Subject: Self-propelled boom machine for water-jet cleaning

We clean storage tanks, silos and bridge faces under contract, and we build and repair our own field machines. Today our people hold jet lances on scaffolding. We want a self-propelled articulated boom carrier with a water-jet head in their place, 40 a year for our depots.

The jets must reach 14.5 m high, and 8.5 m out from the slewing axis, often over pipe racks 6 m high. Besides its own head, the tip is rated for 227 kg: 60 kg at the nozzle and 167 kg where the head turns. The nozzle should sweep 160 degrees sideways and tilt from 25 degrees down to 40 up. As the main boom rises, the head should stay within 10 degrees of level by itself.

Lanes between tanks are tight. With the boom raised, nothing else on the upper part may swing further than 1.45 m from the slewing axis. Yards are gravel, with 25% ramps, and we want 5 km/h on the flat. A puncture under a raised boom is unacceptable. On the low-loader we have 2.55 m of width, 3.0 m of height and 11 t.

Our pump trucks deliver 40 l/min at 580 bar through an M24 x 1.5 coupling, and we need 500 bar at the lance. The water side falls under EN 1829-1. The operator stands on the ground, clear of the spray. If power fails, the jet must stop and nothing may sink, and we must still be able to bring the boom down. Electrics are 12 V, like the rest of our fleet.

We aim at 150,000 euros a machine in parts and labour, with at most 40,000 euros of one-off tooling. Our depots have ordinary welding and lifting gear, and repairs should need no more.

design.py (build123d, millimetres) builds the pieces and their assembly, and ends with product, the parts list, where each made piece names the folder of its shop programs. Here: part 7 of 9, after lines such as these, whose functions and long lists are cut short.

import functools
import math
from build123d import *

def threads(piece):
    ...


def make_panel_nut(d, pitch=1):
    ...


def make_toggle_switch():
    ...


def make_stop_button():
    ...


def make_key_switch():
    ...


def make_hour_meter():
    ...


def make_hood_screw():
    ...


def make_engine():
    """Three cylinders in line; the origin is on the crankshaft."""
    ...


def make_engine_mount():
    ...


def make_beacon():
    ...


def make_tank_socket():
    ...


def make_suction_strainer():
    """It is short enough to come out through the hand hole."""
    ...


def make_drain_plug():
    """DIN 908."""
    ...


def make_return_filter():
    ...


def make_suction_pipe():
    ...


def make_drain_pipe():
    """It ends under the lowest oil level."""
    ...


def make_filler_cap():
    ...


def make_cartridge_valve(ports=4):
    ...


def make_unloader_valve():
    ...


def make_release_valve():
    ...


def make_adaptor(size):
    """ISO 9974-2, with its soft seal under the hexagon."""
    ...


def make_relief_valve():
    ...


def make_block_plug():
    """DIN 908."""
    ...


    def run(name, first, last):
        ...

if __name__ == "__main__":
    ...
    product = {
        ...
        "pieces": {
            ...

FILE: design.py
            "Oil cooler": {"bought": "oil cooler, 0.3 kW/K, 80 l/min, with a cold-start bypass", "material": "aluminium 6061-T6", "finish": "black paint", "grams": 11000},
            "Air cleaner": {"bought": "dry air cleaner with inlet clamp", "material": "PP", "finish": "black plastic", "grams": 3000},
            "Bolt M10x25": {"bought": "ISO4017 M10x25"},
            "Intake stack": {"folder": "intake_stack", "material": "mild steel S235", "finish": "black paint"},
            "Precleaner": {"bought": "intake pre-cleaner with clamp, 76 mm", "material": "PP", "finish": "black plastic", "grams": 1200},
            "Beacon": {"bought": "LED beacon 12 V 6 W", "material": "PC", "finish": "white plastic", "grams": 300, "threads": threads(make_beacon())},
            "Baffle": {"folder": "baffle", "material": "steel DC01", "finish": "black paint"},
            "Outer shroud": {"folder": "outer_shroud", "material": "steel DC01", "finish": "black paint"},
            "Inner shroud": {"folder": "inner_shroud", "material": "steel DC01", "finish": "black paint"},
            "Fan ring": {"folder": "fan_ring", "material": "aluminium 6061-T6", "finish": "aluminium"},
            "Grommet 46": {"bought": "rubber grommet 46 x 2", "material": "rubber EPDM", "finish": "black rubber"},
            "Grommet 56": {"bought": "rubber grommet 56 x 2", "material": "rubber EPDM", "finish": "black rubber"},
            "Grommet 17": {"bought": "rubber grommet 17 x 2", "material": "rubber EPDM", "finish": "black rubber"},
            "Engine mount": {"bought": "rubber engine mount 80 x 90, M12", "material": "rubber EPDM", "finish": "black rubber", "grams": 900, "threads": threads(make_engine_mount())},
            "Engine": {"bought": "diesel engine 48 kW with 12 V starter and alternator", "material": "cast iron", "finish": "#55606a paint", "grams": 260000, "threads": threads(make_engine())},
            "Pumps": {"bought": "variable drive pump 46 cm3, 345 bar, with two coils 12 V, and gear pump 16 cm3 with check valve, 207 bar", "material": "cast iron", "finish": "black paint", "grams": 42000},
            "Silencer": {"bought": "exhaust silencer 170 mm in an insulating jacket, with outlet clamp", "material": "mild steel S235", "finish": "grey paint", "grams": 8000},
            "Exhaust bellows": {"bought": "exhaust bellows 50 x 200 with band clamp", "material": "stainless steel 304", "finish": "steel", "grams": 700},
            "Exhaust pipe": {"folder": "exhaust_pipe", "material": "mild steel S235", "finish": "black paint"},
            "Pipe stay": {"folder": "pipe_stay", "material": "mild steel S235", "finish": "black paint"},
            "Exhaust lagging": {"bought": "basalt fibre exhaust wrap, 750 C, wound 8 thick, with steel ties", "material": "felt", "finish": "black fabric", "grams": 900},
            "Heat shield": {"folder": "heat_shield", "material": "stainless steel 304", "finish": "steel"},
            "Nut M8": {"bought": "ISO4032 M8"},
            "Tank floor": {"folder": "tank_floor", "material": "mild steel S235", "finish": "black paint"},
            "Tank half": {"folder": "tank_half", "material": "mild steel S235", "finish": "black paint"},
            "Tank lid": {"folder": "tank_lid", "material": "mild steel S235", "finish": "black paint"},
            "Tank socket": {"bought": "weld-in tank socket M48 x 2", "material": "mild steel S235", "finish": "black paint", "threads": threads(make_tank_socket())},
            "Suction strainer": {"bought": "screw-in suction strainer M48 x 2 with sealing ring, pleated, 150 micron, for hose DN 38", "material": "steel C45", "finish": "zinc steel", "grams": 500, "threads": threads(make_suction_strainer())},
            "Drain plug": {"bought": "screw plug DIN 908 M48 x 2 with sealing ring", "material": "steel C45", "finish": "zinc steel", "threads": threads(make_drain_plug())},
            "Return filter": {"bought": "tank-top return filter, 10 micron", "material": "aluminium 6061-T6", "finish": "aluminium", "grams": 1500, "threads": threads(make_return_filter())},
            "Suction pipe": {"bought": "suction pipe with strainer", "material": "aluminium 6061-T6", "finish": "aluminium", "grams": 1200, "threads": threads(make_suction_pipe())},
            "Drain pipe": {"bought": "tank-top drop tube with diffuser", "material": "aluminium 6061-T6", "finish": "aluminium", "grams": 400, "threads": threads(make_drain_pipe())},
            "Filler cap": {"bought": "filler breather with dipstick", "material": "aluminium 6061-T6", "finish": "aluminium", "grams": 200, "threads": threads(make_filler_cap())},
            "Valve block": {"folder": "valve_block", "material": "aluminium 6061-T6", "finish": "aluminium"},
            "Block plug": {"bought": "screw plug DIN 908 M18 x 1.5 with sealing ring", "material": "steel C45", "finish": "zinc steel", "threads": threads(make_block_plug())},
            "Cartridge valve": {"bought": "proportional 4/3 cartridge valve, closed centre, two coils 12 V 20 W, cavity C-10-4", "material": "steel C45", "finish": "zinc steel", "grams": 900, "threads": threads(make_cartridge_valve())},
            "Boom valve": {"bought": "proportional 4/3 cartridge valve, work ports open to the tank in neutral, two coils 12 V 20 W, cavity C-10-4", "material": "steel C45", "finish": "zinc steel", "grams": 900, "threads": threads(make_cartridge_valve())},
            "Level valve": {"bought": "leak-free 3/3 poppet cartridge valve, 2 l/min, two coils 12 V 20 W, cavity C-10-3", "material": "steel C45", "finish": "zinc steel", "grams": 900, "threads": threads(make_cartridge_valve())},
            "Release valve": {"bought": "3/2 cartridge valve, vents to the tank without current, coil 12 V 20 W, cavity C-10-3", "material": "steel C45", "finish": "zinc steel", "grams": 550, "threads": threads(make_release_valve())},
            "Unloader valve": {"bought": "proportional pressure cartridge valve, 0 to 207 bar, open without current, coil 12 V 20 W, side inlet, cavity C-10-2", "material": "steel C45", "finish": "zinc steel", "grams": 700, "threads": threads(make_unloader_valve())},
            "Relief valve": {"bought": "relief cartridge, set to 207 bar, side inlet, cavity C-10-2", "material": "steel C45", "finish": "zinc steel", "grams": 300, "threads": threads(make_relief_valve())},
            "Adaptor M12": {"bought": "hose adaptor M12 x 1.5, ISO 9974-2, with soft seal", "material": "steel C45", "finish": "zinc steel", "threads": threads(make_adaptor(12))},
            "Adaptor M18": {"bought": "hose adaptor M18 x 1.5, ISO 9974-2, with soft seal", "material": "steel C45", "finish": "zinc steel", "threads": threads(make_adaptor(18))},
            "Screw M8x120": {"bought": "ISO4762 M8x120"},
            "Battery": {"bought": "starter battery 12 V 95 Ah", "material": "PP", "finish": "black plastic", "grams": 24000},
            "Terminal fuses": {"bought": "battery terminal clamp with two cube fuses, 200 A and 30 A", "material": "PA6-GF30", "finish": "red plastic", "grams": 250},
            "Battery rod": {"bought": "ROD M8x240"},
            "Battery bar": {"folder": "battery_bar", "material": "mild steel S235", "finish": "zinc steel"},
            "Spare pump": {"bought": "emergency pump with check valve, relay and motor 12 V 1500 W", "material": "steel C45", "finish": "black paint", "grams": 9000},
            "Screw M8x20": {"bought": "ISO4762 M8x20"},
            "Tilt sensor": {"bought": "tilt sensor 5 degrees, CAN, 12 V", "material": "PA6-GF30", "finish": "black plastic", "grams": 200},
            "Screw M6x16": {"bought": "ISO4762 M6x16"},
            "Jump socket": {"bought": "jump socket 12 V, 350 A, two poles, with cap and a lead with clips for a truck's battery", "material": "PA6-GF30", "finish": "red plastic", "grams": 400},
            "Contactor": {"bought": "contactor 12 V 60 A with fuse and a diode in series with its coil", "material": "PA6-GF30", "finish": "black plastic", "grams": 300},
            "Screw M5x8": {"bought": "ISO4762 M5x8"},
            "Control panel": {"folder": "control_panel", "material": "mild steel S235", "finish": "black paint"},
            "Toggle switch": {"bought": "toggle switch, centre off, 12 V", "material": "PA6-GF30", "finish": "black plastic", "grams": 20, "threads": threads(make_toggle_switch())},
            "Stop button": {"bought": "emergency stop button 22 mm", "material": "PA6-GF30", "finish": "red plastic", "grams": 80, "threads": threads(make_stop_button())},
            "Key switch": {"bought": "key switch 22 mm", "material": "PA6-GF30", "finish": "black plastic", "grams": 80, "threads": threads(make_key_switch())},
            "Hour meter": {"bought": "hour meter 52 mm, 12 V", "material": "PA6-GF30", "finish": "black plastic", "grams": 80, "threads": threads(make_hour_meter())},
            "Panel nut M12": {"bought": "panel nut M12 x 1", "material": "brass C360", "finish": "steel", "threads": threads(make_panel_nut(12))},
            "Panel nut M22": {"bought": "panel nut M22 x 1", "material": "brass C360", "finish": "steel", "threads": threads(make_panel_nut(22))},
            "Left hood": {"folder": "left_hood", "material": "ASA", "finish": "#e2491c plastic"},
            "Hood bow": {"folder": "hood_bow", "material": "mild steel S235", "finish": "black paint"},
            "Bow foot": {"folder": "bow_foot", "material": "mild steel S235", "finish": "black paint"},
            "Gas spring barrel": {"bought": "gas spring 22 x 10, 600 N, with a tube that locks it open", "material": "steel C45", "finish": "black paint", "grams": 300},
            "Gas spring rod": {"bought": "gas spring 22 x 10, 600 N, with a tube that locks it open", "material": "steel C45", "finish": "chrome", "grams": 180},
            "Clevis pin 12x17": {"folder": "clevis_pin_12x17", "material": "alloy steel 42CrMo4", "finish": "zinc steel"},
            "Circlip 12": {"bought": "circlip DIN 471, 12 mm", "material": "spring steel", "finish": "blackened steel", "flexible": True},
            "Hood screw": {"bought": "knurled knob screw M8 x 18", "material": "steel C45", "finish": "#e2491c paint", "threads": threads(make_hood_screw())},
            "Clevis pin 12x12.5": {"folder": "clevis_pin_12x12_5", "material": "alloy steel 42CrMo4", "finish": "zinc steel"},
            "Right hood": {"folder": "right_hood", "material": "ASA", "finish": "#e2491c plastic"},
        },
        "bodies": {
            "chassis": [
                "Belly plate-1", "Bulkhead-1", "Bulkhead-2", "Swivel lug-1", "Swivel lug-2", "Frame side-1", "Frame side-2", "Rear axle-1", "Tail plate-1", "Front plate-1",
                "Nose gusset-1", "Nose gusset-2", "Outer gusset-1", "Outer gusset-2", "Nose plate-1", "Deck-1", "Tail deck-1", "Bearing seat-1", "Lock socket-1",
                "Slew target-1", "Hub plate-1", "Hub plate-2", "Pin 60x270-1", "Keeper-1", "Bolt M10x20-1", "Lockout barrel-1", "Lockout barrel-2",
                *run("Bolt M16x40", 1, 8), "Hub spindle-3", "Hub spindle-4", *run("Screw M16x40", 13, 24), "Swivel mount-1", "Swivel mount-2", "Swivel bridge-1",
                "Nut M12-1", "Nut M12-2", "Swivel body-1", *run("Bolt M10x30", 1, 10), "Bonded seal-1", "Water fitting-1", "Water inlet-1", "Flow divider-1",
                "Slew outer ring-1", *run("Screw M16x65", 1, 20),
            ],
            "axle": [
                "Front axle-1", "Axle lug-1", "Axle lug-2", "Boss 100x65x228-1", *run("Yoke", 1, 4), "Steer bracket-1", "Steer bracket-2", "Bush 60x60-1", "Bush 60x60-2",
                *run("Bush 40x30", 1, 4), "Clevis pin 30x96-1", "Clevis pin 30x96-2", "Circlip 30-1", "Circlip 30-3",
            ],
            "left knuckle": [
                "Knuckle plate-1", "Knuckle ear-1", "Knuckle ear-2", "Steering arm-1", "Steering arm-2", "Boss 56x30x20-1", "Thrust washer-1", "Thrust washer-2",
                "Clevis pin 40x57-1", "Clevis pin 40x57-2", "Circlip 40-1", "Circlip 40-2", "Clevis pin 30x156.5-1", "Circlip 30-2", "Hub spindle-1",
                *run("Screw M16x40", 1, 6),
            ],
            "right knuckle": [
                "Knuckle plate-2", "Knuckle ear-3", "Knuckle ear-4", "Steering arm-3", "Steering arm-4", "Boss 56x30x20-2", "Thrust washer-3", "Thrust washer-4",
                "Clevis pin 40x57-3", "Clevis pin 40x57-4", "Circlip 40-3", "Circlip 40-4", "Clevis pin 30x156.5-2", "Circlip 30-4", "Hub spindle-2",
                *run("Screw M16x40", 7, 12),
            ],
            "tie rod": ["Tie rod-1"],
            "left steer barrel": ["Steer barrel-1"],
            "left steer rod": ["Steer rod-1"],
            "left ram": ["Lockout ram-1"],
            "right steer barrel": ["Steer barrel-2"],
            "right steer rod": ["Steer rod-2"],
            "right ram": ["Lockout ram-2"],
            "front left wheel": ["Hub housing-1", "Rim-1", "Tyre-1", *run("Nut M16", 1, 9)],
            "front right wheel": ["Hub housing-2", "Rim-2", "Tyre-2", *run("Nut M16", 10, 18)],
            "rear left wheel": ["Hub housing-3", "Rim-3", "Tyre-3", *run("Nut M16", 19, 27)],
            "rear right wheel": ["Hub housing-4", "Rim-4", "Tyre-4", *run("Nut M16", 28, 36)],
            "turntable": [
                "Swivel spool-1", "Slew inner ring-1", "Table plate-1", "Table seat-1", "Lift foot-1", "Lift foot-2", "Table cheek-1", "Table cheek-2", "Table front-1",
                "Engine tray-1", "Tank tray-1", "Battery frame-1", "Engine wall-1", "Tank wall-1", *run("Hinge lug", 1, 4), "Strut lug-1", "Strut lug-2", "Striker-1",
                "Striker-2", *run("Weld nut", 1, 6), "Control stand-1", *run("Panel post", 1, 4), "Control box-1", "Counterweight-1", *run("Bolt M20x55", 1, 6),
                "Fuel tank-1", "Bolt M10x30-11", "Bolt M10x30-12", "Slew drive-1", *run("Screw M12x40", 1, 8), *run("Screw M16x70", 1, 16), *run("Screw M10x35", 1, 3),
                "Slew lock-1", "Slew sensor-1", *run("Bolt M10x16", 1, 6), "Pin 60x132-1", "Keeper-2", "Keeper-3", "Bolt M10x20-2", "Bolt M10x20-3", "Pin 60x440-1",
                "Grommet 130-1", "Grommet 130-2", "Grommet 140-1", "Grommet 140-2", "Radiator-1", "Oil cooler-1", *run("Bolt M8x20", 21, 28), "Air cleaner-1",
                *run("Bolt M10x25", 2, 5), "Intake stack-1", "Precleaner-1", "Beacon-1", "Baffle-1", "Outer shroud-1", "Inner shroud-1", *run("Bolt M8x16", 21, 27),
                "Grommet 46-1", "Grommet 46-2", "Grommet 56-1", "Grommet 17-1", "Fan ring-1", "Fan ring-2", *run("Screw M8x30", 5, 8), *run("Engine mount", 1, 4),
                "Engine-1", "Pumps-1", "Silencer-1", "Exhaust bellows-1", "Exhaust pipe-1", "Pipe stay-1", "Exhaust lagging-1", *run("Nut M12", 3, 6), "Heat shield-1",
                *run("Nut M8", 1, 10), "Tank floor-1", "Tank half-1", "Tank half-2", "Tank lid-1", "Return filter-1", "Suction pipe-1", "Filler cap-1",
                "Tank socket-1", "Tank socket-2", "Suction strainer-1", "Drain plug-1", "Drain pipe-1",
                *run("Adaptor M18", 1, 4), "Valve block-1", *run("Block plug", 1, 4), *run("Taper plug", 3, 16), *run("Cartridge valve", 1, 2), *run("Boom valve", 1, 5),
                "Level valve-1", "Release valve-1", "Release valve-2", "Unloader valve-1", "Relief valve-1", *run("Adaptor M12", 1, 17), *run("Screw M8x120", 1, 4),
                "Battery-1", "Terminal fuses-1", "Battery rod-1", "Battery rod-2", "Battery bar-1", "Spare pump-1", "Screw M8x20-1", "Screw M8x20-2", "Tilt sensor-1",
                "Screw M6x16-1", "Screw M6x16-2", "Jump socket-1", "Screw M6x16-3", "Screw M6x16-4", *run("Board spacer", 5, 12), "Driver board-2", "Driver board-3", *run("Screw M3x6", 5, 12), "Contactor-1", "Screw M5x8-1",
                "Screw M5x8-2", *run("Gland", 5, 9), *run("Gland nut", 5, 9), *run("Small gland", 1, 6), *run("Small gland nut", 1, 6), "Control panel-1",
                *run("Toggle switch", 1, 8), "Stop button-1", "Key switch-1", "Hour meter-1", *run("Panel nut M12", 1, 8), *run("Panel nut M22", 1, 3),
                *run("Screw M6x12", 3, 6), *run("Clevis pin 12x12.5", 1, 4), *run("Circlip 12", 2, 4), *run("Circlip 12", 6, 8), "Clevis pin 12x17-2", "Clevis pin 12x17-4",
            ],
            "pinion": ["Slew shaft-1", "Pinion-1", "Pinion washer-1", "Bolt M12x35-1"],
            "tower lift barrel": [
                "Tower lift barrel-1", "Tower lift cap-1", "Tower lift eye-1", "Tower lift head ring-1", "Bush 60x80-1", "Tower lift head-1", "O-ring 161.1x5-1",
                "Back-up ring 169.1-1", "Rod wear ring 63.5-1", "Rod seal 63.5-1", "Wiper 63.5-1", *run("Screw M16x55", 1, 8), "Bonded seal M20-1", "Bonded seal M20-2",
                "Holding valve-1", "Holding valve-2",
            ],
            "tower lift rod": [
                "Tower lift rod-1", "Tower lift eye-2", "Bush 60x80-2", "Tower lift piston-1", "Piston seal 165.1-1", "Piston wear ring 165.1-1", "Piston wear ring 165.1-2",
                "O-ring 61.5x5-1", "Piston screw-1",
            ],
            "tower fly": [
                "Tower fly-1", "Boss 100x60x84-1", "Boss 100x60x84-2", "Boss 70x40x99-1", "Boss 70x40x99-2", "Nose side-1", "Nose side-2", "Nose bottom-1", "Nose top-1",
                "Knee strap-1", "Boss 100x65x348-1", "Push leg-1", "Push tube-1", "Push bracket-1", *run("Bolt M12x20", 1, 6), "Bush 60x60-3", "Bush 60x60-4", "Tower broad pad-1",
                "Tower broad pad-2", "Tower broad shim-1", "Tower broad shim-2", *run("Tower narrow pad", 1, 4), *run("Tower narrow shim", 1, 4), *run("Broad insert", 1, 4),
                *run("Insert", 1, 8), *run("Bolt M8x20", 1, 8), "Tower telescope barrel-1", "Tower steady-1", "Telescope cap-1", "Telescope eye-1", "Telescope head ring-1",
                "Bush 40x50-1", "Telescope head-1", "O-ring 72.2x5-1", "Back-up ring 80.2-1", "Rod wear ring 50.8-1", "Rod seal 50.8-1", "Wiper 50.8-1",
                *run("Screw M8x35", 1, 6), "Bonded seal M20-3", "Bonded seal M20-4", "Holding valve-3", "Holding valve-4", "Grooved pin 40x250-1", "Circlip 40-5",
                "Circlip 40-6", "Grooved pin 60x250-1", "Circlip 60-1", "Circlip 60-2",
            ],
            "tower": [
                "Tower telescope rod-1", "Telescope eye-2", "Bush 40x50-2", "Telescope piston-1", "Piston seal 76.2-1", "Piston wear ring 76.2-1", "Piston wear ring 76.2-2",
                "O-ring 48.8x5-1", "Screw M16x60-1", "Tower base-1", "Boss 100x65x398-1", "Boss 70x40x124-1", "Boss 70x40x124-2", "Tower collar-1", "Lift cheek-1",
                "Lift cheek-2", "Boss 100x60x109-1", "Boss 100x60x109-2", "Tower tray-1", "Bush 60x60-5", "Bush 60x60-6", "Grooved pin 40x300-1", "Circlip 40-7",
                "Circlip 40-8", "Tower sensor-1", *run("Bolt M8x20", 9, 18), *run("Bolt M12x20", 7, 10), "Tower broad pad-3", "Tower broad pad-4", "Tower broad shim-3",
                "Tower broad shim-4", *run("Tower narrow pad", 5, 8), *run("Tower narrow shim", 5, 8), *run("Broad insert", 5, 8), *run("Insert", 9, 16), "Pin 60x330-1",
                "Keeper-4", "Bolt M10x20-4",
            ],
            "level barrel": [
                "Level barrel-1", "Level cap-1", "Level eye-1", "Level head ring-1", "Bush 60x80-3", "Level head-1", "O-ring 148.4x5-1", "Back-up ring 156.4-1",
                "Rod wear ring 76.2-1", "Rod seal 76.2-1", "Wiper 76.2-1", *run("Screw M12x50", 1, 10), "Bonded seal M20-5", "Bonded seal M20-6", "Holding valve-5",
                "Trim valve-1", "Bonded seal-2", "Port fitting-1",
            ],
            "level rod": [
                "Level rod-1", "Level eye-2", "Bush 60x80-4", "Level piston-1", "Piston seal 152.4-1", "Piston wear ring 152.4-1", "Piston wear ring 152.4-2",
                "O-ring 74.2x5-1", "Piston screw-2",
            ],
            "upright": [
                "Upright side-1", "Upright side-2", "Boss 100x60x134-1", "Boss 100x60x134-2", "Boss 90x50x144-1", "Boss 90x50x144-2", "Boss 80x30x154-1", "Boss 80x30x154-2",
                "Foot web-1", "Foot web-2", "Upright back-1", "Upright web-1", *run("Pin 60x380", 1, 3), *run("Keeper", 5, 9), *run("Bolt M10x20", 5, 9), "Hose bar-1",
                "Hose bar-2", "Bolt M10x25-1", "Cable clip-1", "Nut M10-1", *run("Bolt M10x30", 13, 16), "Limit switch-1", "Limit switch-2", *run("Screw M5x30", 1, 4),
                "Upright sensor-1", "Screw M6x12-1", "Screw M6x12-2", "Pin 50x380-1", "Pin 30x380-1",
            ],
            "right plunger": ["Switch plunger-1"],
            "left plunger": ["Switch plunger-2"],
            "main lift barrel": [
                "Main lift barrel-1", "Main lift cap-1", "Main lift eye-1", "Main lift head ring-1", "Bush 50x60-1", "Main lift head-1", "O-ring 97.6x5-1",
                "Back-up ring 105.6-1", "Rod wear ring 63.5-2", "Rod seal 63.5-2", "Wiper 63.5-2", *run("Screw M12x45", 1, 6), "Bonded seal M20-7", "Holding valve-6",
                "Bonded seal-3", "Port fitting-2",
            ],
            "main lift rod": [
                "Main lift rod-1", "Main lift eye-2", "Bush 50x60-2", "Main lift piston-1", "Piston seal 101.6-1", "Piston wear ring 101.6-1", "Piston wear ring 101.6-2",
                "O-ring 61.5x5-2", "Screw M20x60-1",
            ],
            "master barrel": ["Master barrel-1"],
            "master rod": ["Master rod-1"],
            "boom fly": [
                "Boom fly-1", "Boss 60x40x54-1", "Boss 60x40x54-2", "Tip side-1", "Tip side-2", "Boss 56x30x59-1", "Boss 56x30x59-2", "Tip top-1", "Boss 70x45x180-1",
                "Guide block-1", "Guide tube-1", *run("Bush 40x50", 3, 5), "Boom broad pad-1", "Boom broad pad-2", "Boom broad shim-1", "Boom broad shim-2",
                *run("Boom narrow pad", 1, 4), *run("Boom narrow shim", 1, 4), *run("Broad insert", 9, 12), *run("Insert", 17, 24), *run("Bolt M12x20", 11, 14),
                *run("Bolt M8x16", 1, 8), "Main telescope barrel-1", "Barrel steady-1", "Barrel steady-2", "Telescope cap-2", "Telescope eye-3", "Telescope head ring-2",
                "Telescope head-2", "O-ring 72.2x5-2", "Back-up ring 80.2-2", "Rod wear ring 50.8-2", "Rod seal 50.8-2", "Wiper 50.8-2", *run("Screw M8x35", 7, 12),
                "Bonded seal M20-8", "Bonded seal M20-9", "Holding valve-7", "Holding valve-8", "Grooved pin 40x160-1", "Circlip 40-9", "Circlip 40-10", "Pin 30x180-1",
                "Keeper-12", "Bolt M10x20-12", "Hose clamp-1", "Bolt M10x60-1", "Bolt M10x60-2",
            ],
            "boom": [
                "Main telescope rod-1", "Telescope eye-4", "Bush 40x50-6", "Telescope piston-2", "Piston seal 76.2-2", "Piston wear ring 76.2-3", "Piston wear ring 76.2-4",
                "O-ring 48.8x5-2", "Screw M16x60-2", "Boom base-1", "Boss 90x65x348-1", "Switch cam-1", "Switch cam-2", "Boss 70x40x74-1", "Boss 70x40x74-2",
                "Boom collar-1", "Boom doubler-1", "Main lug-1", "Main lug-2", "Master doubler-1", "Master lug-1", "Master lug-2", "Boom tray-1", "Long hanger-1", "Short hanger-1",
                "Bush 60x60-7", "Bush 60x60-8", "Grooved pin 40x200-1", "Circlip 40-11", "Circlip 40-12", "Boom broad pad-3", "Boom broad pad-4", "Boom broad shim-3",
                "Boom broad shim-4", *run("Boom narrow pad", 5, 8), *run("Boom narrow shim", 5, 8), *run("Broad insert", 13, 16), *run("Insert", 25, 32),
                *run("Bolt M12x20", 15, 18), *run("Bolt M8x16", 9, 16), "Pin 50x106-1", "Keeper-10", "Keeper-11", "Bolt M10x20-10", "Bolt M10x20-11", "Pin 30x72-1",
            ],
            "slave barrel": ["Master barrel-2", "Bonded seal M20-10", "Bonded seal M20-11", "Holding valve-9", "Holding valve-10"],
            "slave rod": ["Master rod-2"],
            "tip": [
                "Tip cheek-1", "Tip cheek-2", "Boss 56x30x70-1", "Boss 56x30x70-2", "Shelf-1", *run("Cowl post", 1, 4), "Tail box-1", "Tail cap-1", "Pin 40x206-1",
                "Keeper-13", "Keeper-14", "Bolt M10x20-13", "Bolt M10x20-14", "Pin 30x206-1", "Dump valve-1", "Bolt M8x20-19", "Bolt M8x20-20", "Rotator housing-1",
                *run("Bolt M16x40", 9, 12), "Bonded seal-4", "Bonded seal-5", "Port fitting-3", "Port fitting-4", "Manifold-1", "Screw M8x25-1", "Screw M8x25-2",
                *run("Board spacer", 1, 4), "Driver board-1", *run("Screw M3x6", 1, 4), "Cover gasket-1", "Board cover-1", *run("Gland", 1, 4), *run("Gland nut", 1, 4),
                *run("Screw M5x16", 1, 6), "Cowl roof-1", "Cowl side-1", "Cowl side-2", *run("Bolt M8x16", 17, 20),
            ],
            "arm": [
                "Rotator shaft-1", "Support arm-1", "Pedestal-1", "Pedestal top-1", "Guard-1", *run("Screw M10x35", 4, 9), "Tilt housing-1", *run("Screw M10x25", 1, 4),
            ],
            "lance": [
                "Tilt shaft-1", "Motor box-1", "Motor plate-1", "Lance arm-1", "Lance tube-1", "Lance flange-1", "Spin motor-1", "Screw M12x30-1", "Screw M12x30-2",
                "Swivel housing-1", *run("Screw M8x30", 1, 4), "Bonded seal-6", "Water fitting-2", "Receiver-1", *run("Screw M10x30", 1, 6),
            ],
            "nozzle": [
                "Spin shaft-1", "Nozzle shaft-1", *run("Set screw M8x10", 1, 3), "Swivel rotor-1", "O-ring 10.5x2-1", "Nozzle head-1", "Bonded seal M10-1",
                "Bonded seal M10-2", "Jet-1", "Jet-2", "Taper plug-1", "Taper plug-2", "Back-up ring 14-1",
            ],
            "left hood": ["Left hood-1", "Hood bow-1", "Hood bow-2", "Bow foot-1", "Bow foot-2", "Clevis pin 12x17-1", "Circlip 12-1"],
            "left strut barrel": ["Gas spring barrel-1"],
            "left strut rod": ["Gas spring rod-1"],
            "left latch": ["Hood screw-1"],
            "right hood": ["Right hood-1", "Hood bow-3", "Hood bow-4", "Bow foot-3", "Bow foot-4", "Clevis pin 12x17-3", "Circlip 12-5"],
            "right strut barrel": ["Gas spring barrel-2"],
            "right strut rod": ["Gas spring rod-2"],
            "right latch": ["Hood screw-2"],
        },
        "joins": [  # the welds are MAG: fillets, and groove welds through the whole wall between the cylinders' caps and barrels
            ["Bow foot-1", "Left hood-1", "glue"], ["Bow foot-2", "Left hood-1", "glue"], ["Bow foot-3", "Right hood-1", "glue"], ["Bow foot-4", "Right hood-1", "glue"],
            ["Bulkhead-1", "Belly plate-1", "weld"], ["Bulkhead-2", "Belly plate-1", "weld"], ["Frame side-1", "Belly plate-1", "weld"],
            ["Frame side-1", "Bulkhead-1", "weld"], ["Frame side-1", "Bulkhead-2", "weld"], ["Frame side-2", "Belly plate-1", "weld"],
            ["Frame side-2", "Bulkhead-1", "weld"], ["Frame side-2", "Bulkhead-2", "weld"], ["Rear axle-1", "Frame side-1", "weld"], ["Rear axle-1", "Frame side-2", "weld"],
            ["Tail plate-1", "Frame side-1", "weld"], ["Tail plate-1", "Frame side-2", "weld"], ["Front plate-1", "Belly plate-1", "weld"],
            ["Front plate-1", "Frame side-1", "weld"], ["Front plate-1", "Frame side-2", "weld"], ["Nose gusset-1", "Front plate-1", "weld"],
            ["Nose gusset-2", "Front plate-1", "weld"], ["Nose plate-1", "Nose gusset-1", "weld"], ["Nose plate-1", "Nose gusset-2", "weld"],
            ["Deck-1", "Bulkhead-1", "weld"], ["Deck-1", "Bulkhead-2", "weld"], ["Deck-1", "Frame side-1", "weld"], ["Deck-1", "Frame side-2", "weld"],
            ["Deck-1", "Front plate-1", "weld"], ["Deck-1", "Nose gusset-1", "weld"], ["Deck-1", "Nose gusset-2", "weld"], ["Deck-1", "Nose plate-1", "weld"],
            ["Tail deck-1", "Frame side-1", "weld"], ["Tail deck-1", "Frame side-2", "weld"], ["Tail deck-1", "Deck-1", "weld"], ["Bearing seat-1", "Deck-1", "weld"],
            ["Lock socket-1", "Deck-1", "weld"], ["Hub plate-1", "Rear axle-1", "weld"], ["Hub plate-2", "Rear axle-1", "weld"], ["Axle lug-1", "Front axle-1", "weld"],
            ["Axle lug-2", "Front axle-1", "weld"], ["Boss 100x65x228-1", "Axle lug-1", "weld"], ["Boss 100x65x228-1", "Axle lug-2", "weld"],
            ["Yoke-1", "Front axle-1", "weld"], ["Yoke-2", "Front axle-1", "weld"], ["Yoke-3", "Front axle-1", "weld"], ["Yoke-4", "Front axle-1", "weld"],
            ["Steer bracket-1", "Front axle-1", "weld"], ["Steer bracket-2", "Front axle-1", "weld"], ["Bush 60x60-1", "Boss 100x65x228-1", "press"],
            ["Bush 60x60-2", "Boss 100x65x228-1", "press"], ["Bush 40x30-1", "Yoke-1", "press"], ["Bush 40x30-2", "Yoke-2", "press"], ["Bush 40x30-3", "Yoke-3", "press"],
            ["Bush 40x30-4", "Yoke-4", "press"], ["Knuckle ear-1", "Knuckle plate-1", "weld"], ["Knuckle ear-2", "Knuckle plate-1", "weld"],
            ["Steering arm-1", "Knuckle plate-1", "weld"], ["Steering arm-2", "Knuckle plate-1", "weld"], ["Boss 56x30x20-1", "Steering arm-1", "weld"],
            ["Circlip 40-1", "Clevis pin 40x57-1", "snap"], ["Circlip 40-2", "Clevis pin 40x57-2", "snap"], ["Knuckle ear-3", "Knuckle plate-2", "weld"],
            ["Knuckle ear-4", "Knuckle plate-2", "weld"], ["Steering arm-3", "Knuckle plate-2", "weld"], ["Steering arm-4", "Knuckle plate-2", "weld"],
            ["Boss 56x30x20-2", "Steering arm-3", "weld"], ["Circlip 40-3", "Clevis pin 40x57-3", "snap"], ["Circlip 40-4", "Clevis pin 40x57-4", "snap"],
            ["Circlip 30-1", "Clevis pin 30x96-1", "snap"], ["Circlip 30-2", "Clevis pin 30x156.5-1", "snap"], ["Circlip 30-3", "Clevis pin 30x96-2", "snap"],
            ["Circlip 30-4", "Clevis pin 30x156.5-2", "snap"], ["Lift foot-1", "Table plate-1", "weld"], ["Lift foot-2", "Table plate-1", "weld"],
            ["Table cheek-1", "Table plate-1", "weld"], ["Table cheek-2", "Table plate-1", "weld"], ["Table front-1", "Table plate-1", "weld"],
            ["Table front-1", "Table cheek-1", "weld"], ["Table front-1", "Table cheek-2", "weld"], ["Engine tray-1", "Table plate-1", "weld"],
            ["Tank tray-1", "Table plate-1", "weld"], ["Battery frame-1", "Table plate-1", "weld"], ["Engine wall-1", "Table plate-1", "weld"],
            ["Tank wall-1", "Table plate-1", "weld"], ["Hinge lug-1", "Tank wall-1", "weld"], ["Hinge lug-2", "Tank wall-1", "weld"],
            ["Hinge lug-3", "Engine wall-1", "weld"], ["Hinge lug-4", "Engine wall-1", "weld"], ["Strut lug-1", "Tank wall-1", "weld"],
            ["Strut lug-2", "Engine wall-1", "weld"], ["Striker-1", "Tank tray-1", "weld"], ["Striker-2", "Engine tray-1", "weld"], ["Weld nut-1", "Striker-1", "weld"],
            ["Weld nut-2", "Striker-2", "weld"], ["Control stand-1", "Tank tray-1", "weld"], ["Panel post-1", "Control stand-1", "weld"],
            ["Panel post-2", "Control stand-1", "weld"], ["Panel post-3", "Control stand-1", "weld"], ["Panel post-4", "Control stand-1", "weld"],
            ["Control box-1", "Control stand-1", "weld"], ["Tower lift cap-1", "Tower lift barrel-1", "weld"], ["Tower lift eye-1", "Tower lift cap-1", "weld"],
            ["Tower lift head ring-1", "Tower lift barrel-1", "weld"], ["Bush 60x80-1", "Tower lift eye-1", "press"], ["Tower lift eye-2", "Tower lift rod-1", "weld"],
            ["Bush 60x80-2", "Tower lift eye-2", "press"], ["Boss 100x60x84-1", "Tower fly-1", "weld"], ["Boss 100x60x84-2", "Tower fly-1", "weld"],
            ["Boss 70x40x99-1", "Tower fly-1", "weld"], ["Boss 70x40x99-2", "Tower fly-1", "weld"], ["Nose side-1", "Tower fly-1", "weld"],
            ["Nose side-2", "Tower fly-1", "weld"], ["Nose bottom-1", "Nose side-1", "weld"], ["Nose bottom-1", "Nose side-2", "weld"],
            ["Nose bottom-1", "Tower fly-1", "weld"], *[["Knee strap-1", name, "weld"] for name in ("Tower fly-1", "Nose bottom-1", "Nose side-1", "Nose side-2")],
            ["Nose top-1", "Nose side-1", "weld"], ["Nose top-1", "Nose side-2", "weld"], ["Boss 100x65x348-1", "Nose side-1", "weld"],
            ["Boss 100x65x348-1", "Nose side-2", "weld"], ["Push leg-1", "Nose side-2", "weld"], ["Push tube-1", "Push leg-1", "weld"],
            ["Bush 60x60-3", "Boss 100x65x348-1", "press"], ["Bush 60x60-4", "Boss 100x65x348-1", "press"], ["Broad insert-1", "Tower broad pad-1", "press"],
            ["Broad insert-2", "Tower broad pad-1", "press"], ["Broad insert-3", "Tower broad pad-2", "press"], ["Broad insert-4", "Tower broad pad-2", "press"],
            ["Insert-1", "Tower narrow pad-1", "press"], ["Insert-2", "Tower narrow pad-1", "press"], ["Insert-3", "Tower narrow pad-2", "press"],
            ["Insert-4", "Tower narrow pad-2", "press"], ["Insert-5", "Tower narrow pad-3", "press"], ["Insert-6", "Tower narrow pad-3", "press"],
            ["Insert-7", "Tower narrow pad-4", "press"], ["Insert-8", "Tower narrow pad-4", "press"], ["Telescope cap-1", "Tower telescope barrel-1", "weld"],
            ["Telescope eye-1", "Telescope cap-1", "weld"], ["Telescope head ring-1", "Tower telescope barrel-1", "weld"], ["Bush 40x50-1", "Telescope eye-1", "press"],
            ["Telescope eye-2", "Tower telescope rod-1", "weld"], ["Bush 40x50-2", "Telescope eye-2", "press"], ["Circlip 40-5", "Grooved pin 40x250-1", "snap"],
            ["Circlip 40-6", "Grooved pin 40x250-1", "snap"], ["Boss 100x65x398-1", "Tower base-1", "weld"], ["Boss 70x40x124-1", "Tower base-1", "weld"],
            ["Boss 70x40x124-2", "Tower base-1", "weld"], ["Tower collar-1", "Tower base-1", "weld"], ["Lift cheek-1", "Tower base-1", "weld"],
            ["Lift cheek-2", "Tower base-1", "weld"], ["Boss 100x60x109-1", "Lift cheek-2", "weld"], ["Boss 100x60x109-2", "Lift cheek-1", "weld"],
            ["Tower tray-1", "Tower base-1", "weld"], ["Bush 60x60-5", "Boss 100x65x398-1", "press"], ["Bush 60x60-6", "Boss 100x65x398-1", "press"],
            ["Circlip 40-7", "Grooved pin 40x300-1", "snap"], ["Circlip 40-8", "Grooved pin 40x300-1", "snap"], ["Broad insert-5", "Tower broad pad-3", "press"],
            ["Broad insert-6", "Tower broad pad-3", "press"], ["Broad insert-7", "Tower broad pad-4", "press"], ["Broad insert-8", "Tower broad pad-4", "press"],
            ["Insert-9", "Tower narrow pad-5", "press"], ["Insert-10", "Tower narrow pad-5", "press"], ["Insert-11", "Tower narrow pad-6", "press"],
            ["Insert-12", "Tower narrow pad-6", "press"], ["Insert-13", "Tower narrow pad-7", "press"], ["Insert-14", "Tower narrow pad-7", "press"],
            ["Insert-15", "Tower narrow pad-8", "press"], ["Insert-16", "Tower narrow pad-8", "press"], ["Level cap-1", "Level barrel-1", "weld"],
            ["Level eye-1", "Level cap-1", "weld"], ["Level head ring-1", "Level barrel-1", "weld"], ["Bush 60x80-3", "Level eye-1", "press"],
            ["Level eye-2", "Level rod-1", "weld"], ["Bush 60x80-4", "Level eye-2", "press"], ["Circlip 60-1", "Grooved pin 60x250-1", "snap"],
            ["Circlip 60-2", "Grooved pin 60x250-1", "snap"], ["Boss 100x60x134-1", "Upright side-1", "weld"], ["Boss 90x50x144-1", "Upright side-1", "weld"],
            ["Boss 80x30x154-1", "Upright side-1", "weld"], ["Upright back-1", "Upright side-1", "weld"], ["Upright web-1", "Upright side-1", "weld"],
            ["Upright web-1", "Upright back-1", "weld"], ["Upright side-2", "Upright back-1", "weld"], ["Upright side-2", "Upright web-1", "weld"],
            ["Boss 100x60x134-2", "Upright side-2", "weld"], ["Boss 90x50x144-2", "Upright side-2", "weld"], ["Boss 80x30x154-2", "Upright side-2", "weld"],
            ["Main lift cap-1", "Main lift barrel-1", "weld"], ["Main lift eye-1", "Main lift cap-1", "weld"], ["Main lift head ring-1", "Main lift barrel-1", "weld"],
            ["Bush 50x60-1", "Main lift eye-1", "press"], ["Main lift eye-2", "Main lift rod-1", "weld"], ["Bush 50x60-2", "Main lift eye-2", "press"],
            ["Boss 60x40x54-1", "Boom fly-1", "weld"], ["Boss 60x40x54-2", "Boom fly-1", "weld"], ["Tip side-1", "Boom fly-1", "weld"], ["Tip side-2", "Boom fly-1", "weld"],
            ["Boss 56x30x59-1", "Tip side-2", "weld"], ["Boss 56x30x59-2", "Tip side-1", "weld"], ["Tip top-1", "Boom fly-1", "weld"], ["Tip top-1", "Tip side-1", "weld"],
            ["Tip top-1", "Tip side-2", "weld"], ["Boss 70x45x180-1", "Tip side-1", "weld"], ["Boss 70x45x180-1", "Tip side-2", "weld"],
            ["Guide block-1", "Tip side-2", "weld"], ["Guide tube-1", "Guide block-1", "weld"], ["Bush 40x50-3", "Boss 70x45x180-1", "press"],
            ["Bush 40x50-4", "Boss 70x45x180-1", "press"], ["Broad insert-9", "Boom broad pad-1", "press"], ["Broad insert-10", "Boom broad pad-1", "press"],
            ["Broad insert-11", "Boom broad pad-2", "press"], ["Broad insert-12", "Boom broad pad-2", "press"], ["Insert-17", "Boom narrow pad-1", "press"],
            ["Insert-18", "Boom narrow pad-1", "press"], ["Insert-19", "Boom narrow pad-2", "press"], ["Insert-20", "Boom narrow pad-2", "press"],
            ["Insert-21", "Boom narrow pad-3", "press"], ["Insert-22", "Boom narrow pad-3", "press"], ["Insert-23", "Boom narrow pad-4", "press"],
            ["Insert-24", "Boom narrow pad-4", "press"], ["Telescope cap-2", "Main telescope barrel-1", "weld"], ["Telescope eye-3", "Telescope cap-2", "weld"],
            ["Telescope head ring-2", "Main telescope barrel-1", "weld"], ["Bush 40x50-5", "Telescope eye-3", "press"], ["Telescope eye-4", "Main telescope rod-1", "weld"],
            ["Bush 40x50-6", "Telescope eye-4", "press"], ["Circlip 40-9", "Grooved pin 40x160-1", "snap"], ["Circlip 40-10", "Grooved pin 40x160-1", "snap"],
            ["Boss 90x65x348-1", "Boom base-1", "weld"], ["Switch cam-1", "Boss 90x65x348-1", "weld"], ["Switch cam-2", "Boss 90x65x348-1", "weld"],
            ["Boss 70x40x74-1", "Boom base-1", "weld"], ["Boss 70x40x74-2", "Boom base-1", "weld"], ["Boom collar-1", "Boom base-1", "weld"],
            ["Boom doubler-1", "Boom base-1", "weld"], ["Main lug-1", "Boom doubler-1", "weld"], ["Main lug-2", "Boom doubler-1", "weld"],
            ["Master doubler-1", "Boom base-1", "weld"], ["Master lug-1", "Master doubler-1", "weld"], ["Master lug-2", "Master doubler-1", "weld"], ["Boom tray-1", "Boom base-1", "weld"],
            ["Long hanger-1", "Boom base-1", "weld"], ["Short hanger-1", "Boom base-1", "weld"], ["Bush 60x60-7", "Boss 90x65x348-1", "press"],
            ["Bush 60x60-8", "Boss 90x65x348-1", "press"], ["Circlip 40-11", "Grooved pin 40x200-1", "snap"], ["Circlip 40-12", "Grooved pin 40x200-1", "snap"],
            ["Broad insert-13", "Boom broad pad-3", "press"], ["Broad insert-14", "Boom broad pad-3", "press"], ["Broad insert-15", "Boom broad pad-4", "press"],
            ["Broad insert-16", "Boom broad pad-4", "press"], ["Insert-25", "Boom narrow pad-5", "press"], ["Insert-26", "Boom narrow pad-5", "press"],
            ["Insert-27", "Boom narrow pad-6", "press"], ["Insert-28", "Boom narrow pad-6", "press"], ["Insert-29", "Boom narrow pad-7", "press"],
            ["Insert-30", "Boom narrow pad-7", "press"], ["Insert-31", "Boom narrow pad-8", "press"], ["Insert-32", "Boom narrow pad-8", "press"],
            ["Boss 56x30x70-1", "Tip cheek-1", "weld"], ["Shelf-1", "Tip cheek-1", "weld"], ["Tip cheek-2", "Shelf-1", "weld"], ["Boss 56x30x70-2", "Tip cheek-2", "weld"],
            ["Cowl post-1", "Tip cheek-2", "weld"], ["Cowl post-2", "Tip cheek-1", "weld"], ["Cowl post-3", "Tip cheek-2", "weld"], ["Cowl post-4", "Tip cheek-1", "weld"],
            ["Tail box-1", "Tip cheek-1", "weld"], ["Tail cap-1", "Tail box-1", "weld"], ["Cowl side-1", "Cowl roof-1", "weld"], ["Cowl side-2", "Cowl roof-1", "weld"],
            ["Pedestal-1", "Support arm-1", "weld"], ["Pedestal top-1", "Pedestal-1", "weld"], ["Guard-1", "Support arm-1", "weld"],
            ["Motor plate-1", "Motor box-1", "weld"], ["Lance arm-1", "Motor box-1", "weld"], ["Lance tube-1", "Motor plate-1", "weld"],
            ["Lance flange-1", "Lance tube-1", "weld"], ["Intake stack-1", "Air cleaner-1", "clamp"], ["Precleaner-1", "Intake stack-1", "clamp"],
            ["Tank half-1", "Tank floor-1", "weld"], ["Tank half-2", "Tank floor-1", "weld"], ["Tank half-2", "Tank half-1", "weld"], ["Tank lid-1", "Tank half-1", "weld"],
            ["Tank socket-1", "Tank half-1", "weld"], ["Tank socket-2", "Tank half-2", "weld"],
            ["Tank lid-1", "Tank half-2", "weld"], ["Terminal fuses-1", "Battery-1", "clamp"], ["Bow foot-1", "Hood bow-1", "weld"], ["Bow foot-2", "Hood bow-2", "weld"],
            ["Circlip 12-1", "Clevis pin 12x17-1", "snap"], ["Circlip 12-2", "Clevis pin 12x12.5-1", "snap"], ["Circlip 12-3", "Clevis pin 12x12.5-2", "snap"],
            ["Circlip 12-4", "Clevis pin 12x17-2", "snap"], ["Bow foot-3", "Hood bow-3", "weld"], ["Bow foot-4", "Hood bow-4", "weld"],
            ["Circlip 12-5", "Clevis pin 12x17-3", "snap"], ["Circlip 12-6", "Clevis pin 12x12.5-3", "snap"], ["Circlip 12-7", "Clevis pin 12x12.5-4", "snap"],
            ["Circlip 12-8", "Clevis pin 12x17-4", "snap"], ["Swivel lug-1", "Bulkhead-1", "weld"], ["Swivel lug-2", "Bulkhead-2", "weld"],
            ["Slew target-1", "Deck-1", "weld"], ["Table seat-1", "Table plate-1", "weld"], ["Barrel steady-1", "Main telescope barrel-1", "weld"],
            ["Barrel steady-2", "Main telescope barrel-1", "weld"], ["Push bracket-1", "Push leg-1", "weld"], ["Exhaust bellows-1", "Silencer-1", "clamp"],
            ["Exhaust pipe-1", "Exhaust bellows-1", "clamp"], ["Pipe stay-1", "Exhaust pipe-1", "weld"], ["Outer gusset-1", "Front plate-1", "weld"],
            ["Outer gusset-1", "Nose plate-1", "weld"], ["Outer gusset-2", "Front plate-1", "weld"], ["Outer gusset-2", "Nose plate-1", "weld"],
            ["Tower steady-1", "Tower telescope barrel-1", "weld"], ["Foot web-1", "Upright side-1", "weld"], ["Foot web-1", "Upright side-2", "weld"],
            ["Foot web-1", "Boss 80x30x154-1", "weld"], ["Foot web-1", "Boss 80x30x154-2", "weld"], ["Foot web-2", "Upright side-1", "weld"],
            ["Foot web-2", "Upright side-2", "weld"], ["Foot web-2", "Boss 90x50x144-1", "weld"], ["Foot web-2", "Boss 90x50x144-2", "weld"],
            ["Outer shroud-1", "Baffle-1", "weld"], ["Inner shroud-1", "Baffle-1", "weld"], ["Weld nut-3", "Baffle-1", "weld"], ["Weld nut-4", "Baffle-1", "weld"],
            ["Weld nut-5", "Baffle-1", "weld"], ["Weld nut-6", "Baffle-1", "weld"],
        ],

        "order": [
            {"group": "chassis", "steps": [
                {"put": ["Belly plate-1"]}, {"put": ["Bulkhead-1"], "from": [0.309, -0.9511, 0], "travel": 710},
                {"put": ["Bulkhead-2"], "from": [-0.309, 0.9511, 0], "travel": 685}, {"put": ["Swivel lug-1", "Swivel lug-2"], "from": [0, 0, 1], "travel": 285},
                {"put": ["Frame side-1"], "from": [-0.9511, -0.309, 0], "travel": 15}, {"put": ["Frame side-2"], "from": [0.9511, 0.309, 0], "travel": 15},
                {"put": ["Rear axle-1"], "from": [0.9511, 0.309, 0], "travel": 1225}, {"put": ["Tail plate-1"], "from": [-0.309, 0.9511, 0], "travel": 45},
                {"put": ["Front plate-1"], "from": [0.309, -0.9511, 0], "travel": 15}, {"put": ["Nose gusset-1"], "from": [0, 0, 1], "travel": 165},
                {"put": ["Nose gusset-2"], "from": [0, 0, 1], "travel": 165}, {"put": ["Outer gusset-1", "Outer gusset-2"], "from": [0, 0, 1], "travel": 110},
                {"put": ["Nose plate-1"], "from": [0.309, -0.9511, 0], "travel": 15}, {"put": ["Deck-1"], "from": [0, 0, 1], "travel": 45},
                {"put": ["Tail deck-1"], "from": [-0.0566, 0.1743, 0.9831], "travel": 29}, {"put": ["Bearing seat-1"], "from": [0, 0, 1], "travel": 15},
                {"put": ["Lock socket-1"], "from": [0, 0, 1], "travel": 15}, {"put": ["Slew target-1"], "from": [0, 0, 1], "travel": 90},
                {"put": ["Hub plate-1"], "from": [0.9511, 0.309, 0], "travel": 15}, {"put": ["Hub plate-2"], "from": [-0.9511, -0.309, 0], "travel": 15},
            ]},
            {"put": ["@chassis"]}, {"put": ["Flow divider-1"], "path": [[92.7, -285.33, 0], [0, 0, -330]]},
            {"put": [*run("Bolt M10x30", 7, 10)], "path": [[77.25, -237.78, 0], [0, 0, -330]]},
            {"group": "front axle with bushes", "steps": [
                {"group": "front axle", "steps": [
                    {"put": ["Front axle-1"]}, {"put": ["Axle lug-1"], "from": [0.309, -0.9511, 0], "travel": 175},
                    {"put": ["Axle lug-2"], "from": [0.309, -0.9511, 0], "travel": 55}, {"put": ["Boss 100x65x228-1"], "from": [0.309, -0.9511, 0], "travel": 189},
                    {"put": ["Yoke-1"], "from": [0, 0, 1], "travel": 15}, {"put": ["Yoke-2"], "from": [0, 0, -1], "travel": 15},
                    {"put": ["Yoke-3"], "from": [0, 0, 1], "travel": 15}, {"put": ["Yoke-4"], "from": [0, 0, -1], "travel": 15},
                    {"put": ["Steer bracket-1"], "from": [0, 0, -1], "travel": 107}, {"put": ["Steer bracket-2"], "from": [0.309, -0.9511, 0], "travel": 15},
                ]},
                {"put": ["@front axle"]}, {"put": ["Bush 60x60-1"], "from": [0.309, -0.9511, 0], "travel": 65},
                {"put": ["Bush 60x60-2"], "from": [-0.309, 0.9511, 0], "travel": 65}, {"put": ["Bush 40x30-1"], "from": [0, 0, 1], "travel": 35},
                {"put": ["Bush 40x30-2"], "from": [0, 0, -1], "travel": 35}, {"put": ["Bush 40x30-3"], "from": [0, 0, 1], "travel": 35},
                {"put": ["Bush 40x30-4"], "from": [0, 0, -1], "travel": 35},
            ]},
            {"put": ["@front axle with bushes"], "from": [0, 0, -1], "travel": 407}, {"put": ["Pin 60x270-1"], "from": [0.309, -0.9511, 0], "travel": 277},
            {"put": ["Keeper-1"], "from": [0, 0, 1], "travel": 203}, {"put": ["Bolt M10x20-1"], "from": [0.309, -0.9511, 0], "travel": 25},
            {"group": "left knuckle", "steps": [
                {"put": ["Knuckle plate-1"]}, {"put": ["Knuckle ear-1"], "from": [0, 0, 1], "travel": 38}, {"put": ["Knuckle ear-2"], "from": [0, 0, -1], "travel": 38},
                {"put": ["Steering arm-1"], "from": [0.309, -0.9511, 0], "travel": 122}, {"put": ["Steering arm-2"], "from": [0.309, -0.9511, 0], "travel": 122},
                {"put": ["Boss 56x30x20-1"], "from": [0, 0, -1], "travel": 15},
            ]},
            {"put": ["@left knuckle"], "from": [0.9511, 0.309, 0], "travel": 127}, {"put": ["Thrust washer-1"], "from": [0.309, -0.9511, 0], "travel": 15},
            {"put": ["Thrust washer-2"], "from": [0.309, -0.9511, 0], "travel": 15}, {"put": ["Clevis pin 40x57-1"], "from": [0, 0, 1], "travel": 77},
            {"put": ["Clevis pin 40x57-2"], "from": [0, 0, -1], "travel": 77}, {"put": ["Circlip 40-1"], "from": [0, 0, 1], "travel": 72},
            {"put": ["Circlip 40-2"], "from": [0, 0, -1], "travel": 72},
            {"group": "right knuckle", "steps": [
                {"put": ["Knuckle plate-2"]}, {"put": ["Knuckle ear-3"], "from": [0, 0, -1], "travel": 38}, {"put": ["Knuckle ear-4"], "from": [0, 0, 1], "travel": 38},
                {"put": ["Steering arm-3"], "from": [0.309, -0.9511, 0], "travel": 123}, {"put": ["Steering arm-4"], "from": [0.309, -0.9511, 0], "travel": 123},
                {"put": ["Boss 56x30x20-2"], "from": [0, 0, -1], "travel": 15},
            ]},
            {"put": ["@right knuckle"], "from": [-0.9511, -0.309, 0], "travel": 127}, {"put": ["Thrust washer-3"], "from": [0.309, -0.9511, 0], "travel": 15},
            {"put": ["Thrust washer-4"], "from": [0.309, -0.9511, 0], "travel": 15}, {"put": ["Clevis pin 40x57-3"], "from": [0, 0, -1], "travel": 77},
            {"put": ["Clevis pin 40x57-4"], "from": [0, 0, 1], "travel": 232}, {"put": ["Circlip 40-3"], "from": [0, 0, -1], "travel": 72},
            {"put": ["Circlip 40-4"], "from": [0, 0, 1], "travel": 227}, {"put": ["Tie rod-1"], "from": [0, 0, -1], "travel": 123},
            {"put": ["Steer barrel-1", "Steer rod-1"], "from": [0.309, -0.9511, 0], "travel": 97}, {"put": ["Clevis pin 30x96-1"], "from": [0, 0, 1], "travel": 365},
            {"put": ["Circlip 30-1"], "from": [0, 0, 1], "travel": 360}, {"put": ["Clevis pin 30x156.5-1"], "from": [0, 0, 1], "travel": 168},
            {"put": ["Circlip 30-2"], "from": [0, 0, 1], "travel": 168}, {"put": ["Lockout barrel-1", "Lockout ram-1"], "from": [0, 0, 1], "travel": 210},
            {"put": ["Steer barrel-2", "Steer rod-2"], "from": [0.309, -0.9511, 0], "travel": 97}, {"put": ["Clevis pin 30x96-2"], "from": [0, 0, 1], "travel": 365},
            {"put": ["Circlip 30-3"], "from": [0, 0, 1], "travel": 360}, {"put": ["Clevis pin 30x156.5-2"], "from": [0, 0, 1], "travel": 168},
            {"put": ["Circlip 30-4"], "from": [0, 0, 1], "travel": 168}, {"put": ["Lockout barrel-2", "Lockout ram-2"], "from": [0, 0, 1], "travel": 210},
            {"put": [*run("Bolt M16x40", 1, 8)], "from": [0.309, -0.9511, 0], "travel": 45},
            {"put": ["Hub spindle-1", "Hub housing-1"], "from": [0.9511, 0.309, 0], "travel": 175},
            {"put": ["Screw M16x40-1"], "path": [[40.9, 13.29, 0], [23.04, -70.92, 0]]}, {"put": ["Screw M16x40-2"], "path": [[40.9, 13.29, 0], [53.15, -163.58, 0]]},
            {"put": ["Screw M16x40-3"], "path": [[40.9, 13.29, 0], [-23.04, 70.92, 0]]}, {"put": ["Screw M16x40-4"], "path": [[40.9, 13.29, 0], [-23.04, 70.92, 0]]},
            {"put": ["Screw M16x40-5"], "path": [[40.9, 13.29, 0], [53.15, -163.58, 0]]}, {"put": ["Screw M16x40-6"], "path": [[40.9, 13.29, 0], [23.04, -70.92, 0]]},
            {"put": ["Rim-1", "Tyre-1"], "from": [0.9511, 0.309, 0], "travel": 311}, {"put": [*run("Nut M16", 1, 9)], "from": [0.9511, 0.309, 0], "travel": 192},
            {"put": ["Hub spindle-2", "Hub housing-2"], "from": [-0.9511, -0.309, 0], "travel": 175},
            {"put": ["Screw M16x40-7"], "path": [[-40.9, -13.29, 0], [23.04, -70.92, 0]]}, {"put": ["Screw M16x40-8"], "path": [[-40.9, -13.29, 0], [53.15, -163.58, 0]]},
            {"put": ["Screw M16x40-9"], "path": [[-40.9, -13.29, 0], [-23.04, 70.92, 0]]}, {"put": ["Screw M16x40-10"], "path": [[-40.9, -13.29, 0], [-23.04, 70.92, 0]]},
            {"put": ["Screw M16x40-11"], "path": [[-40.9, -13.29, 0], [53.15, -163.58, 0]]}, {"put": ["Screw M16x40-12"], "path": [[-40.9, -13.29, 0], [23.04, -70.92, 0]]},
            {"put": ["Rim-2", "Tyre-2"], "from": [-0.9511, -0.309, 0], "travel": 311}, {"put": [*run("Nut M16", 10, 18)], "from": [-0.9511, -0.309, 0], "travel": 192},
            {"put": ["Hub spindle-3", "Hub housing-3"], "from": [0.9511, 0.309, 0], "travel": 175},
            {"put": ["Screw M16x40-13"], "path": [[40.9, 13.29, 0], [0, 0, -115.28]]}, {"put": ["Screw M16x40-14"], "path": [[40.9, 13.29, 0], [-53.15, 163.58, 0]]},
            {"put": ["Screw M16x40-15"], "path": [[40.9, 13.29, 0], [-23.04, 70.92, 0]]}, {"put": ["Screw M16x40-16"], "path": [[40.9, 13.29, 0], [-23.04, 70.92, 0]]},
            {"put": ["Screw M16x40-17"], "path": [[40.9, 13.29, 0], [-53.15, 163.58, 0]]}, {"put": ["Screw M16x40-18"], "path": [[40.9, 13.29, 0], [0, 0, 255.72]]},
            {"put": ["Rim-3", "Tyre-3"], "from": [0.9511, 0.309, 0], "travel": 311}, {"put": [*run("Nut M16", 19, 27)], "from": [0.9511, 0.309, 0], "travel": 192},
            {"put": ["Hub spindle-4", "Hub housing-4"], "from": [-0.9511, -0.309, 0], "travel": 175},
            {"put": ["Screw M16x40-19"], "path": [[-40.9, -13.29, 0], [0, 0, 115.28]]}, {"put": ["Screw M16x40-20"], "path": [[-40.9, -13.29, 0], [-53.15, 163.58, 0]]},
            {"put": ["Screw M16x40-21"], "path": [[-40.9, -13.29, 0], [-23.04, 70.92, 0]]}, {"put": ["Screw M16x40-22"], "path": [[-40.9, -13.29, 0], [-23.04, 70.92, 0]]},
            {"put": ["Screw M16x40-23"], "path": [[-40.9, -13.29, 0], [-53.15, 163.58, 0]]}, {"put": ["Screw M16x40-24"], "path": [[-40.9, -13.29, 0], [0, 0, -115.28]]},
            {"put": ["Rim-4", "Tyre-4"], "from": [-0.9511, -0.309, 0], "travel": 311}, {"put": [*run("Nut M16", 28, 36)], "from": [-0.9511, -0.309, 0], "travel": 192},
            {"put": ["Swivel mount-1", "Swivel mount-2"], "from": [0, 0, 1], "travel": 400}, {"put": ["Swivel bridge-1"], "from": [0, 0, 1], "travel": 300},
            {"put": ["Nut M12-1", "Nut M12-2"], "from": [0, 0, 1], "travel": 285}, {"put": ["Swivel body-1", "Swivel spool-1"], "from": [0, 0, 1], "travel": 215},
            {"put": [*run("Bolt M10x30", 1, 4)], "from": [0, 0, -1], "travel": 303}, {"put": ["Bonded seal-1"], "from": [0, 0, -1], "travel": 300},
            {"put": ["Water fitting-1"], "from": [0, 0, -1], "travel": 310}, {"put": ["Water inlet-1"], "from": [-0.309, 0.9511, 0], "travel": 320},
            {"put": ["Bolt M10x30-5", "Bolt M10x30-6"], "from": [-0.309, 0.9511, 0], "travel": 300},
            {"put": ["Slew outer ring-1", "Slew inner ring-1"], "from": [0, 0, 1], "travel": 130}, {"put": [*run("Screw M16x65", 1, 20)], "from": [0, 0, 1], "travel": 102},
            {"group": "turntable with counterweight", "steps": [
                {"group": "turntable", "steps": [
                    {"put": ["Table plate-1"]}, {"put": ["Table seat-1"], "from": [0, 0, -1], "travel": 15}, {"put": ["Lift foot-1"], "from": [0, -1, 0], "travel": 664},
                    {"put": ["Lift foot-2"], "from": [0, 1, 0], "travel": 664}, {"put": ["Table cheek-1"], "from": [0, -1, 0], "travel": 505},
                    {"put": ["Table cheek-2"], "from": [0, 1, 0], "travel": 505}, {"put": ["Table front-1"], "from": [1, 0, 0], "travel": 225},
                    {"put": ["Engine tray-1"], "from": [0, 0, 1], "travel": 17}, {"put": ["Tank tray-1"], "from": [0, 0, 1], "travel": 17},
                    {"put": ["Battery frame-1"], "from": [0, 0, 1], "travel": 15}, {"put": ["Engine wall-1"], "from": [0, -1, 0], "travel": 590},
                    {"put": ["Tank wall-1"], "from": [1, 0, 0], "travel": 1365}, {"put": ["Hinge lug-1"], "from": [1, 0, 0], "travel": 1372},
                    {"put": ["Hinge lug-2"], "from": [1, 0, 0], "travel": 919}, {"put": ["Hinge lug-3"], "from": [-1, 0, 0], "travel": 56},
                    {"put": ["Hinge lug-4"], "from": [1, 0, 0], "travel": 919}, {"put": ["Strut lug-1"], "from": [1, 0, 0], "travel": 926},
                    {"put": ["Strut lug-2"], "from": [-1, 0, 0], "travel": 503}, {"put": ["Striker-1"], "from": [1, 0, 0], "travel": 425},
                    {"put": ["Striker-2"], "from": [-1, 0, 0], "travel": 430}, {"put": ["Weld nut-1"], "from": [1, 0, 0], "travel": 33},
                    {"put": ["Weld nut-2"], "from": [1, 0, 0], "travel": 33}, {"put": ["Control stand-1"], "from": [-1, 0, 0], "travel": 450},
                    {"put": ["Panel post-1"], "from": [0, 1, 0], "travel": 15}, {"put": ["Panel post-2"], "from": [0, 1, 0], "travel": 15},
                    {"put": ["Panel post-3"], "from": [0, 1, 0], "travel": 15}, {"put": ["Panel post-4"], "from": [0, 1, 0], "travel": 15},
                    {"put": ["Control box-1"], "from": [0, 1, 0], "travel": 190},
                ]},
                {"put": ["@turntable"]}, {"put": ["Counterweight-1"], "from": [-1, 0, 0], "travel": 475},
                {"put": [*run("Bolt M20x55", 1, 6)], "from": [0, 0, -1], "travel": 125}, {"put": ["Fuel tank-1"], "from": [1, 0, 0], "travel": 330},
                {"put": ["Bolt M10x30-11"], "path": [[0, 0, 33], [49.24, 0, 0]]}, {"put": ["Bolt M10x30-12"], "path": [[0, 0, 39.4], [219.24, 0, 0]]},
                {"put": ["Slew drive-1", "Slew shaft-1"], "from": [0, 0, 1], "travel": 104}, {"put": [*run("Screw M12x40", 1, 6)], "from": [0, 0, 1], "travel": 405},
                {"put": ["Pinion-1"], "from": [0, 0, -1], "travel": 64}, {"put": ["Pinion washer-1"], "from": [0, 0, -1], "travel": 15},
                {"put": ["Bolt M12x35-1"], "from": [0, 0, -1], "travel": 40},
            ]},
            {"put": ["@turntable with counterweight"], "from": [0, 0, 1], "travel": 143}, {"put": [*run("Screw M16x70", 1, 16)], "from": [0, 0, 1], "travel": 75},
            {"put": [*run("Screw M10x35", 1, 3)], "from": [0, 0, 1], "travel": 65}, {"put": ["Slew lock-1"], "from": [0, 0, 1], "travel": 43},
            {"put": ["Slew sensor-1"], "from": [0, 0, 1], "travel": 45}, {"put": ["Bolt M10x16-1", "Bolt M10x16-2"], "from": [0, 0, 1], "travel": 25},
            {"group": "tower lift cylinder", "steps": [
                {"group": "tower lift barrel", "steps": [
                    {"put": ["Tower lift barrel-1"]}, {"put": ["Tower lift cap-1"], "from": [0.1972, 0, -0.9804], "travel": 15},
                    {"put": ["Tower lift eye-1"], "from": [0, 1, 0], "travel": 139}, {"put": ["Tower lift head ring-1"], "from": [-0.1972, 0, 0.9804], "travel": 25},
                ]},
                {"put": ["@tower lift barrel"]}, {"put": ["Bush 60x80-1"], "from": [0, 1, 0], "travel": 85},
                {"group": "tower lift piston and rod", "steps": [
                    {"group": "tower lift rod", "steps": [
                        {"put": ["Tower lift rod-1"]}, {"put": ["Tower lift eye-2"], "from": [0, -1, 0], "travel": 76},
                    ]},
                    {"put": ["@tower lift rod"]}, {"put": ["Bush 60x80-2"], "from": [0, -1, 0], "travel": 85},
                    {"group": "tower lift head", "steps": [
                        {"put": ["Tower lift head-1"]}, {"put": ["Back-up ring 169.1-1"], "from": [0.1972, 0, -0.9804], "travel": 45},
                        {"put": ["O-ring 161.1x5-1"], "from": [0.1972, 0, -0.9804], "travel": 45}, {"put": ["Rod seal 63.5-1"], "from": [-0.1972, 0, 0.9804], "travel": 45},
                        {"put": ["Rod wear ring 63.5-1"], "in_place": "wound"}, {"put": ["Wiper 63.5-1"], "from": [-0.1972, 0, 0.9804], "travel": 15},
                    ]},
                    {"put": ["@tower lift head"], "from": [0.1972, 0, -0.9804], "travel": 137},
                    {"group": "tower lift piston", "steps": [
                        {"put": ["Tower lift piston-1"]}, {"put": ["Piston seal 165.1-1"], "from": [-0.1972, 0, 0.9804], "travel": 50},
                        {"put": ["Piston wear ring 165.1-1", "Piston wear ring 165.1-2"], "in_place": "wound"},
                        {"put": ["O-ring 61.5x5-1"], "from": [-0.1972, 0, 0.9804], "travel": 46},
                    ]},
                    {"put": ["@tower lift piston"], "from": [0.1972, 0, -0.9804], "travel": 55}, {"put": ["Piston screw-1"], "from": [0.1972, 0, -0.9804], "travel": 80},
                ]},
                {"put": ["@tower lift piston and rod"], "from": [-0.1972, 0, 0.9804], "travel": 167},
                {"put": [*run("Screw M16x55", 1, 8)], "from": [-0.1972, 0, 0.9804], "travel": 60}, {"put": ["Bonded seal M20-1"], "from": [0.9804, 0, 0.1972], "travel": 45},
                {"put": ["Bonded seal M20-2"], "from": [0, 1, 0], "travel": 45}, {"put": ["Holding valve-1"], "from": [0.9804, 0, 0.1972], "travel": 50},
                {"put": ["Holding valve-2"], "from": [0, 1, 0], "travel": 20},
            ]},
            {"put": ["@tower lift cylinder"], "from": [-0.1972, 0, 0.9804], "travel": 153}, {"put": ["Pin 60x132-1"], "from": [0, -1, 0], "travel": 373},
            {"put": ["Keeper-2"], "path": [[93.53, 0, -54], [73.62, 0, 127.52]]}, {"put": ["Bolt M10x20-2"], "path": [[0, -23, 0], [71.64, 0, 124.08]]},
            {"group": "tower", "steps": [
                {"group": "tower fly", "steps": [
                    {"put": ["Tower fly-1"]}, {"put": ["Boss 100x60x84-1"], "from": [0, -1, 0], "travel": 89},
                    {"put": ["Boss 100x60x84-2"], "from": [0, 1, 0], "travel": 89}, {"put": ["Boss 70x40x99-1"], "from": [0, -1, 0], "travel": 104},
                    {"put": ["Boss 70x40x99-2"], "from": [0, 1, 0], "travel": 104}, {"put": ["Nose side-1"], "from": [0, 1, 0], "travel": 15},
                    {"put": ["Nose side-2"], "from": [0, -1, 0], "travel": 15}, {"put": ["Nose bottom-1"], "from": [0.8008, 0, 0.5989], "travel": 279},
                    {"put": ["Knee strap-1"], "from": [-0.9763, 0, -0.2164], "travel": 15},
                    {"put": ["Nose top-1"], "from": [0.7718, 0, 0.6358], "travel": 93}, {"put": ["Boss 100x65x348-1"], "from": [0, -1, 0], "travel": 304},
                    {"put": ["Push leg-1"], "from": [0, -1, 0], "travel": 60}, {"put": ["Push tube-1"], "from": [0, -1, 0], "travel": 110},
                    {"put": ["Push bracket-1"], "from": [0, -1, 0], "travel": 110},
                ]},
                {"put": ["@tower fly"]}, {"put": ["Bolt M12x20-1", "Bolt M12x20-2"], "from": [0, -1, 0], "travel": 115},
                {"put": ["Bush 60x60-3"], "from": [0, -1, 0], "travel": 65}, {"put": ["Bush 60x60-4"], "from": [0, 1, 0], "travel": 65},
                {"put": ["Tower broad shim-1"], "from": [0.9763, 0, 0.2164], "travel": 15},
                {"group": "tower broad pad 1 with inserts", "steps": [
                    {"put": ["Tower broad pad-1"]}, {"put": ["Broad insert-1", "Broad insert-2"], "from": [0.9763, 0, 0.2164], "travel": 30},
                ]},
                {"put": ["@tower broad pad 1 with inserts"], "from": [0.9763, 0, 0.2164], "travel": 15},
                {"put": ["Tower broad shim-2"], "from": [-0.9763, 0, -0.2164], "travel": 15},
                {"group": "tower broad pad 2 with inserts", "steps": [
                    {"put": ["Tower broad pad-2"]}, {"put": ["Broad insert-3", "Broad insert-4"], "from": [-0.9763, 0, -0.2164], "travel": 30},
                ]},
                {"put": ["@tower broad pad 2 with inserts"], "from": [-0.9763, 0, -0.2164], "travel": 15},
                {"put": ["Tower narrow shim-1"], "from": [0, -1, 0], "travel": 15},
                {"group": "tower narrow pad 1 with inserts", "steps": [
                    {"put": ["Tower narrow pad-1"]}, {"put": ["Insert-1", "Insert-2"], "from": [0, -1, 0], "travel": 30},
                ]},
                {"put": ["@tower narrow pad 1 with inserts"], "from": [0, -1, 0], "travel": 15}, {"put": ["Tower narrow shim-2"], "from": [0, -1, 0], "travel": 15},
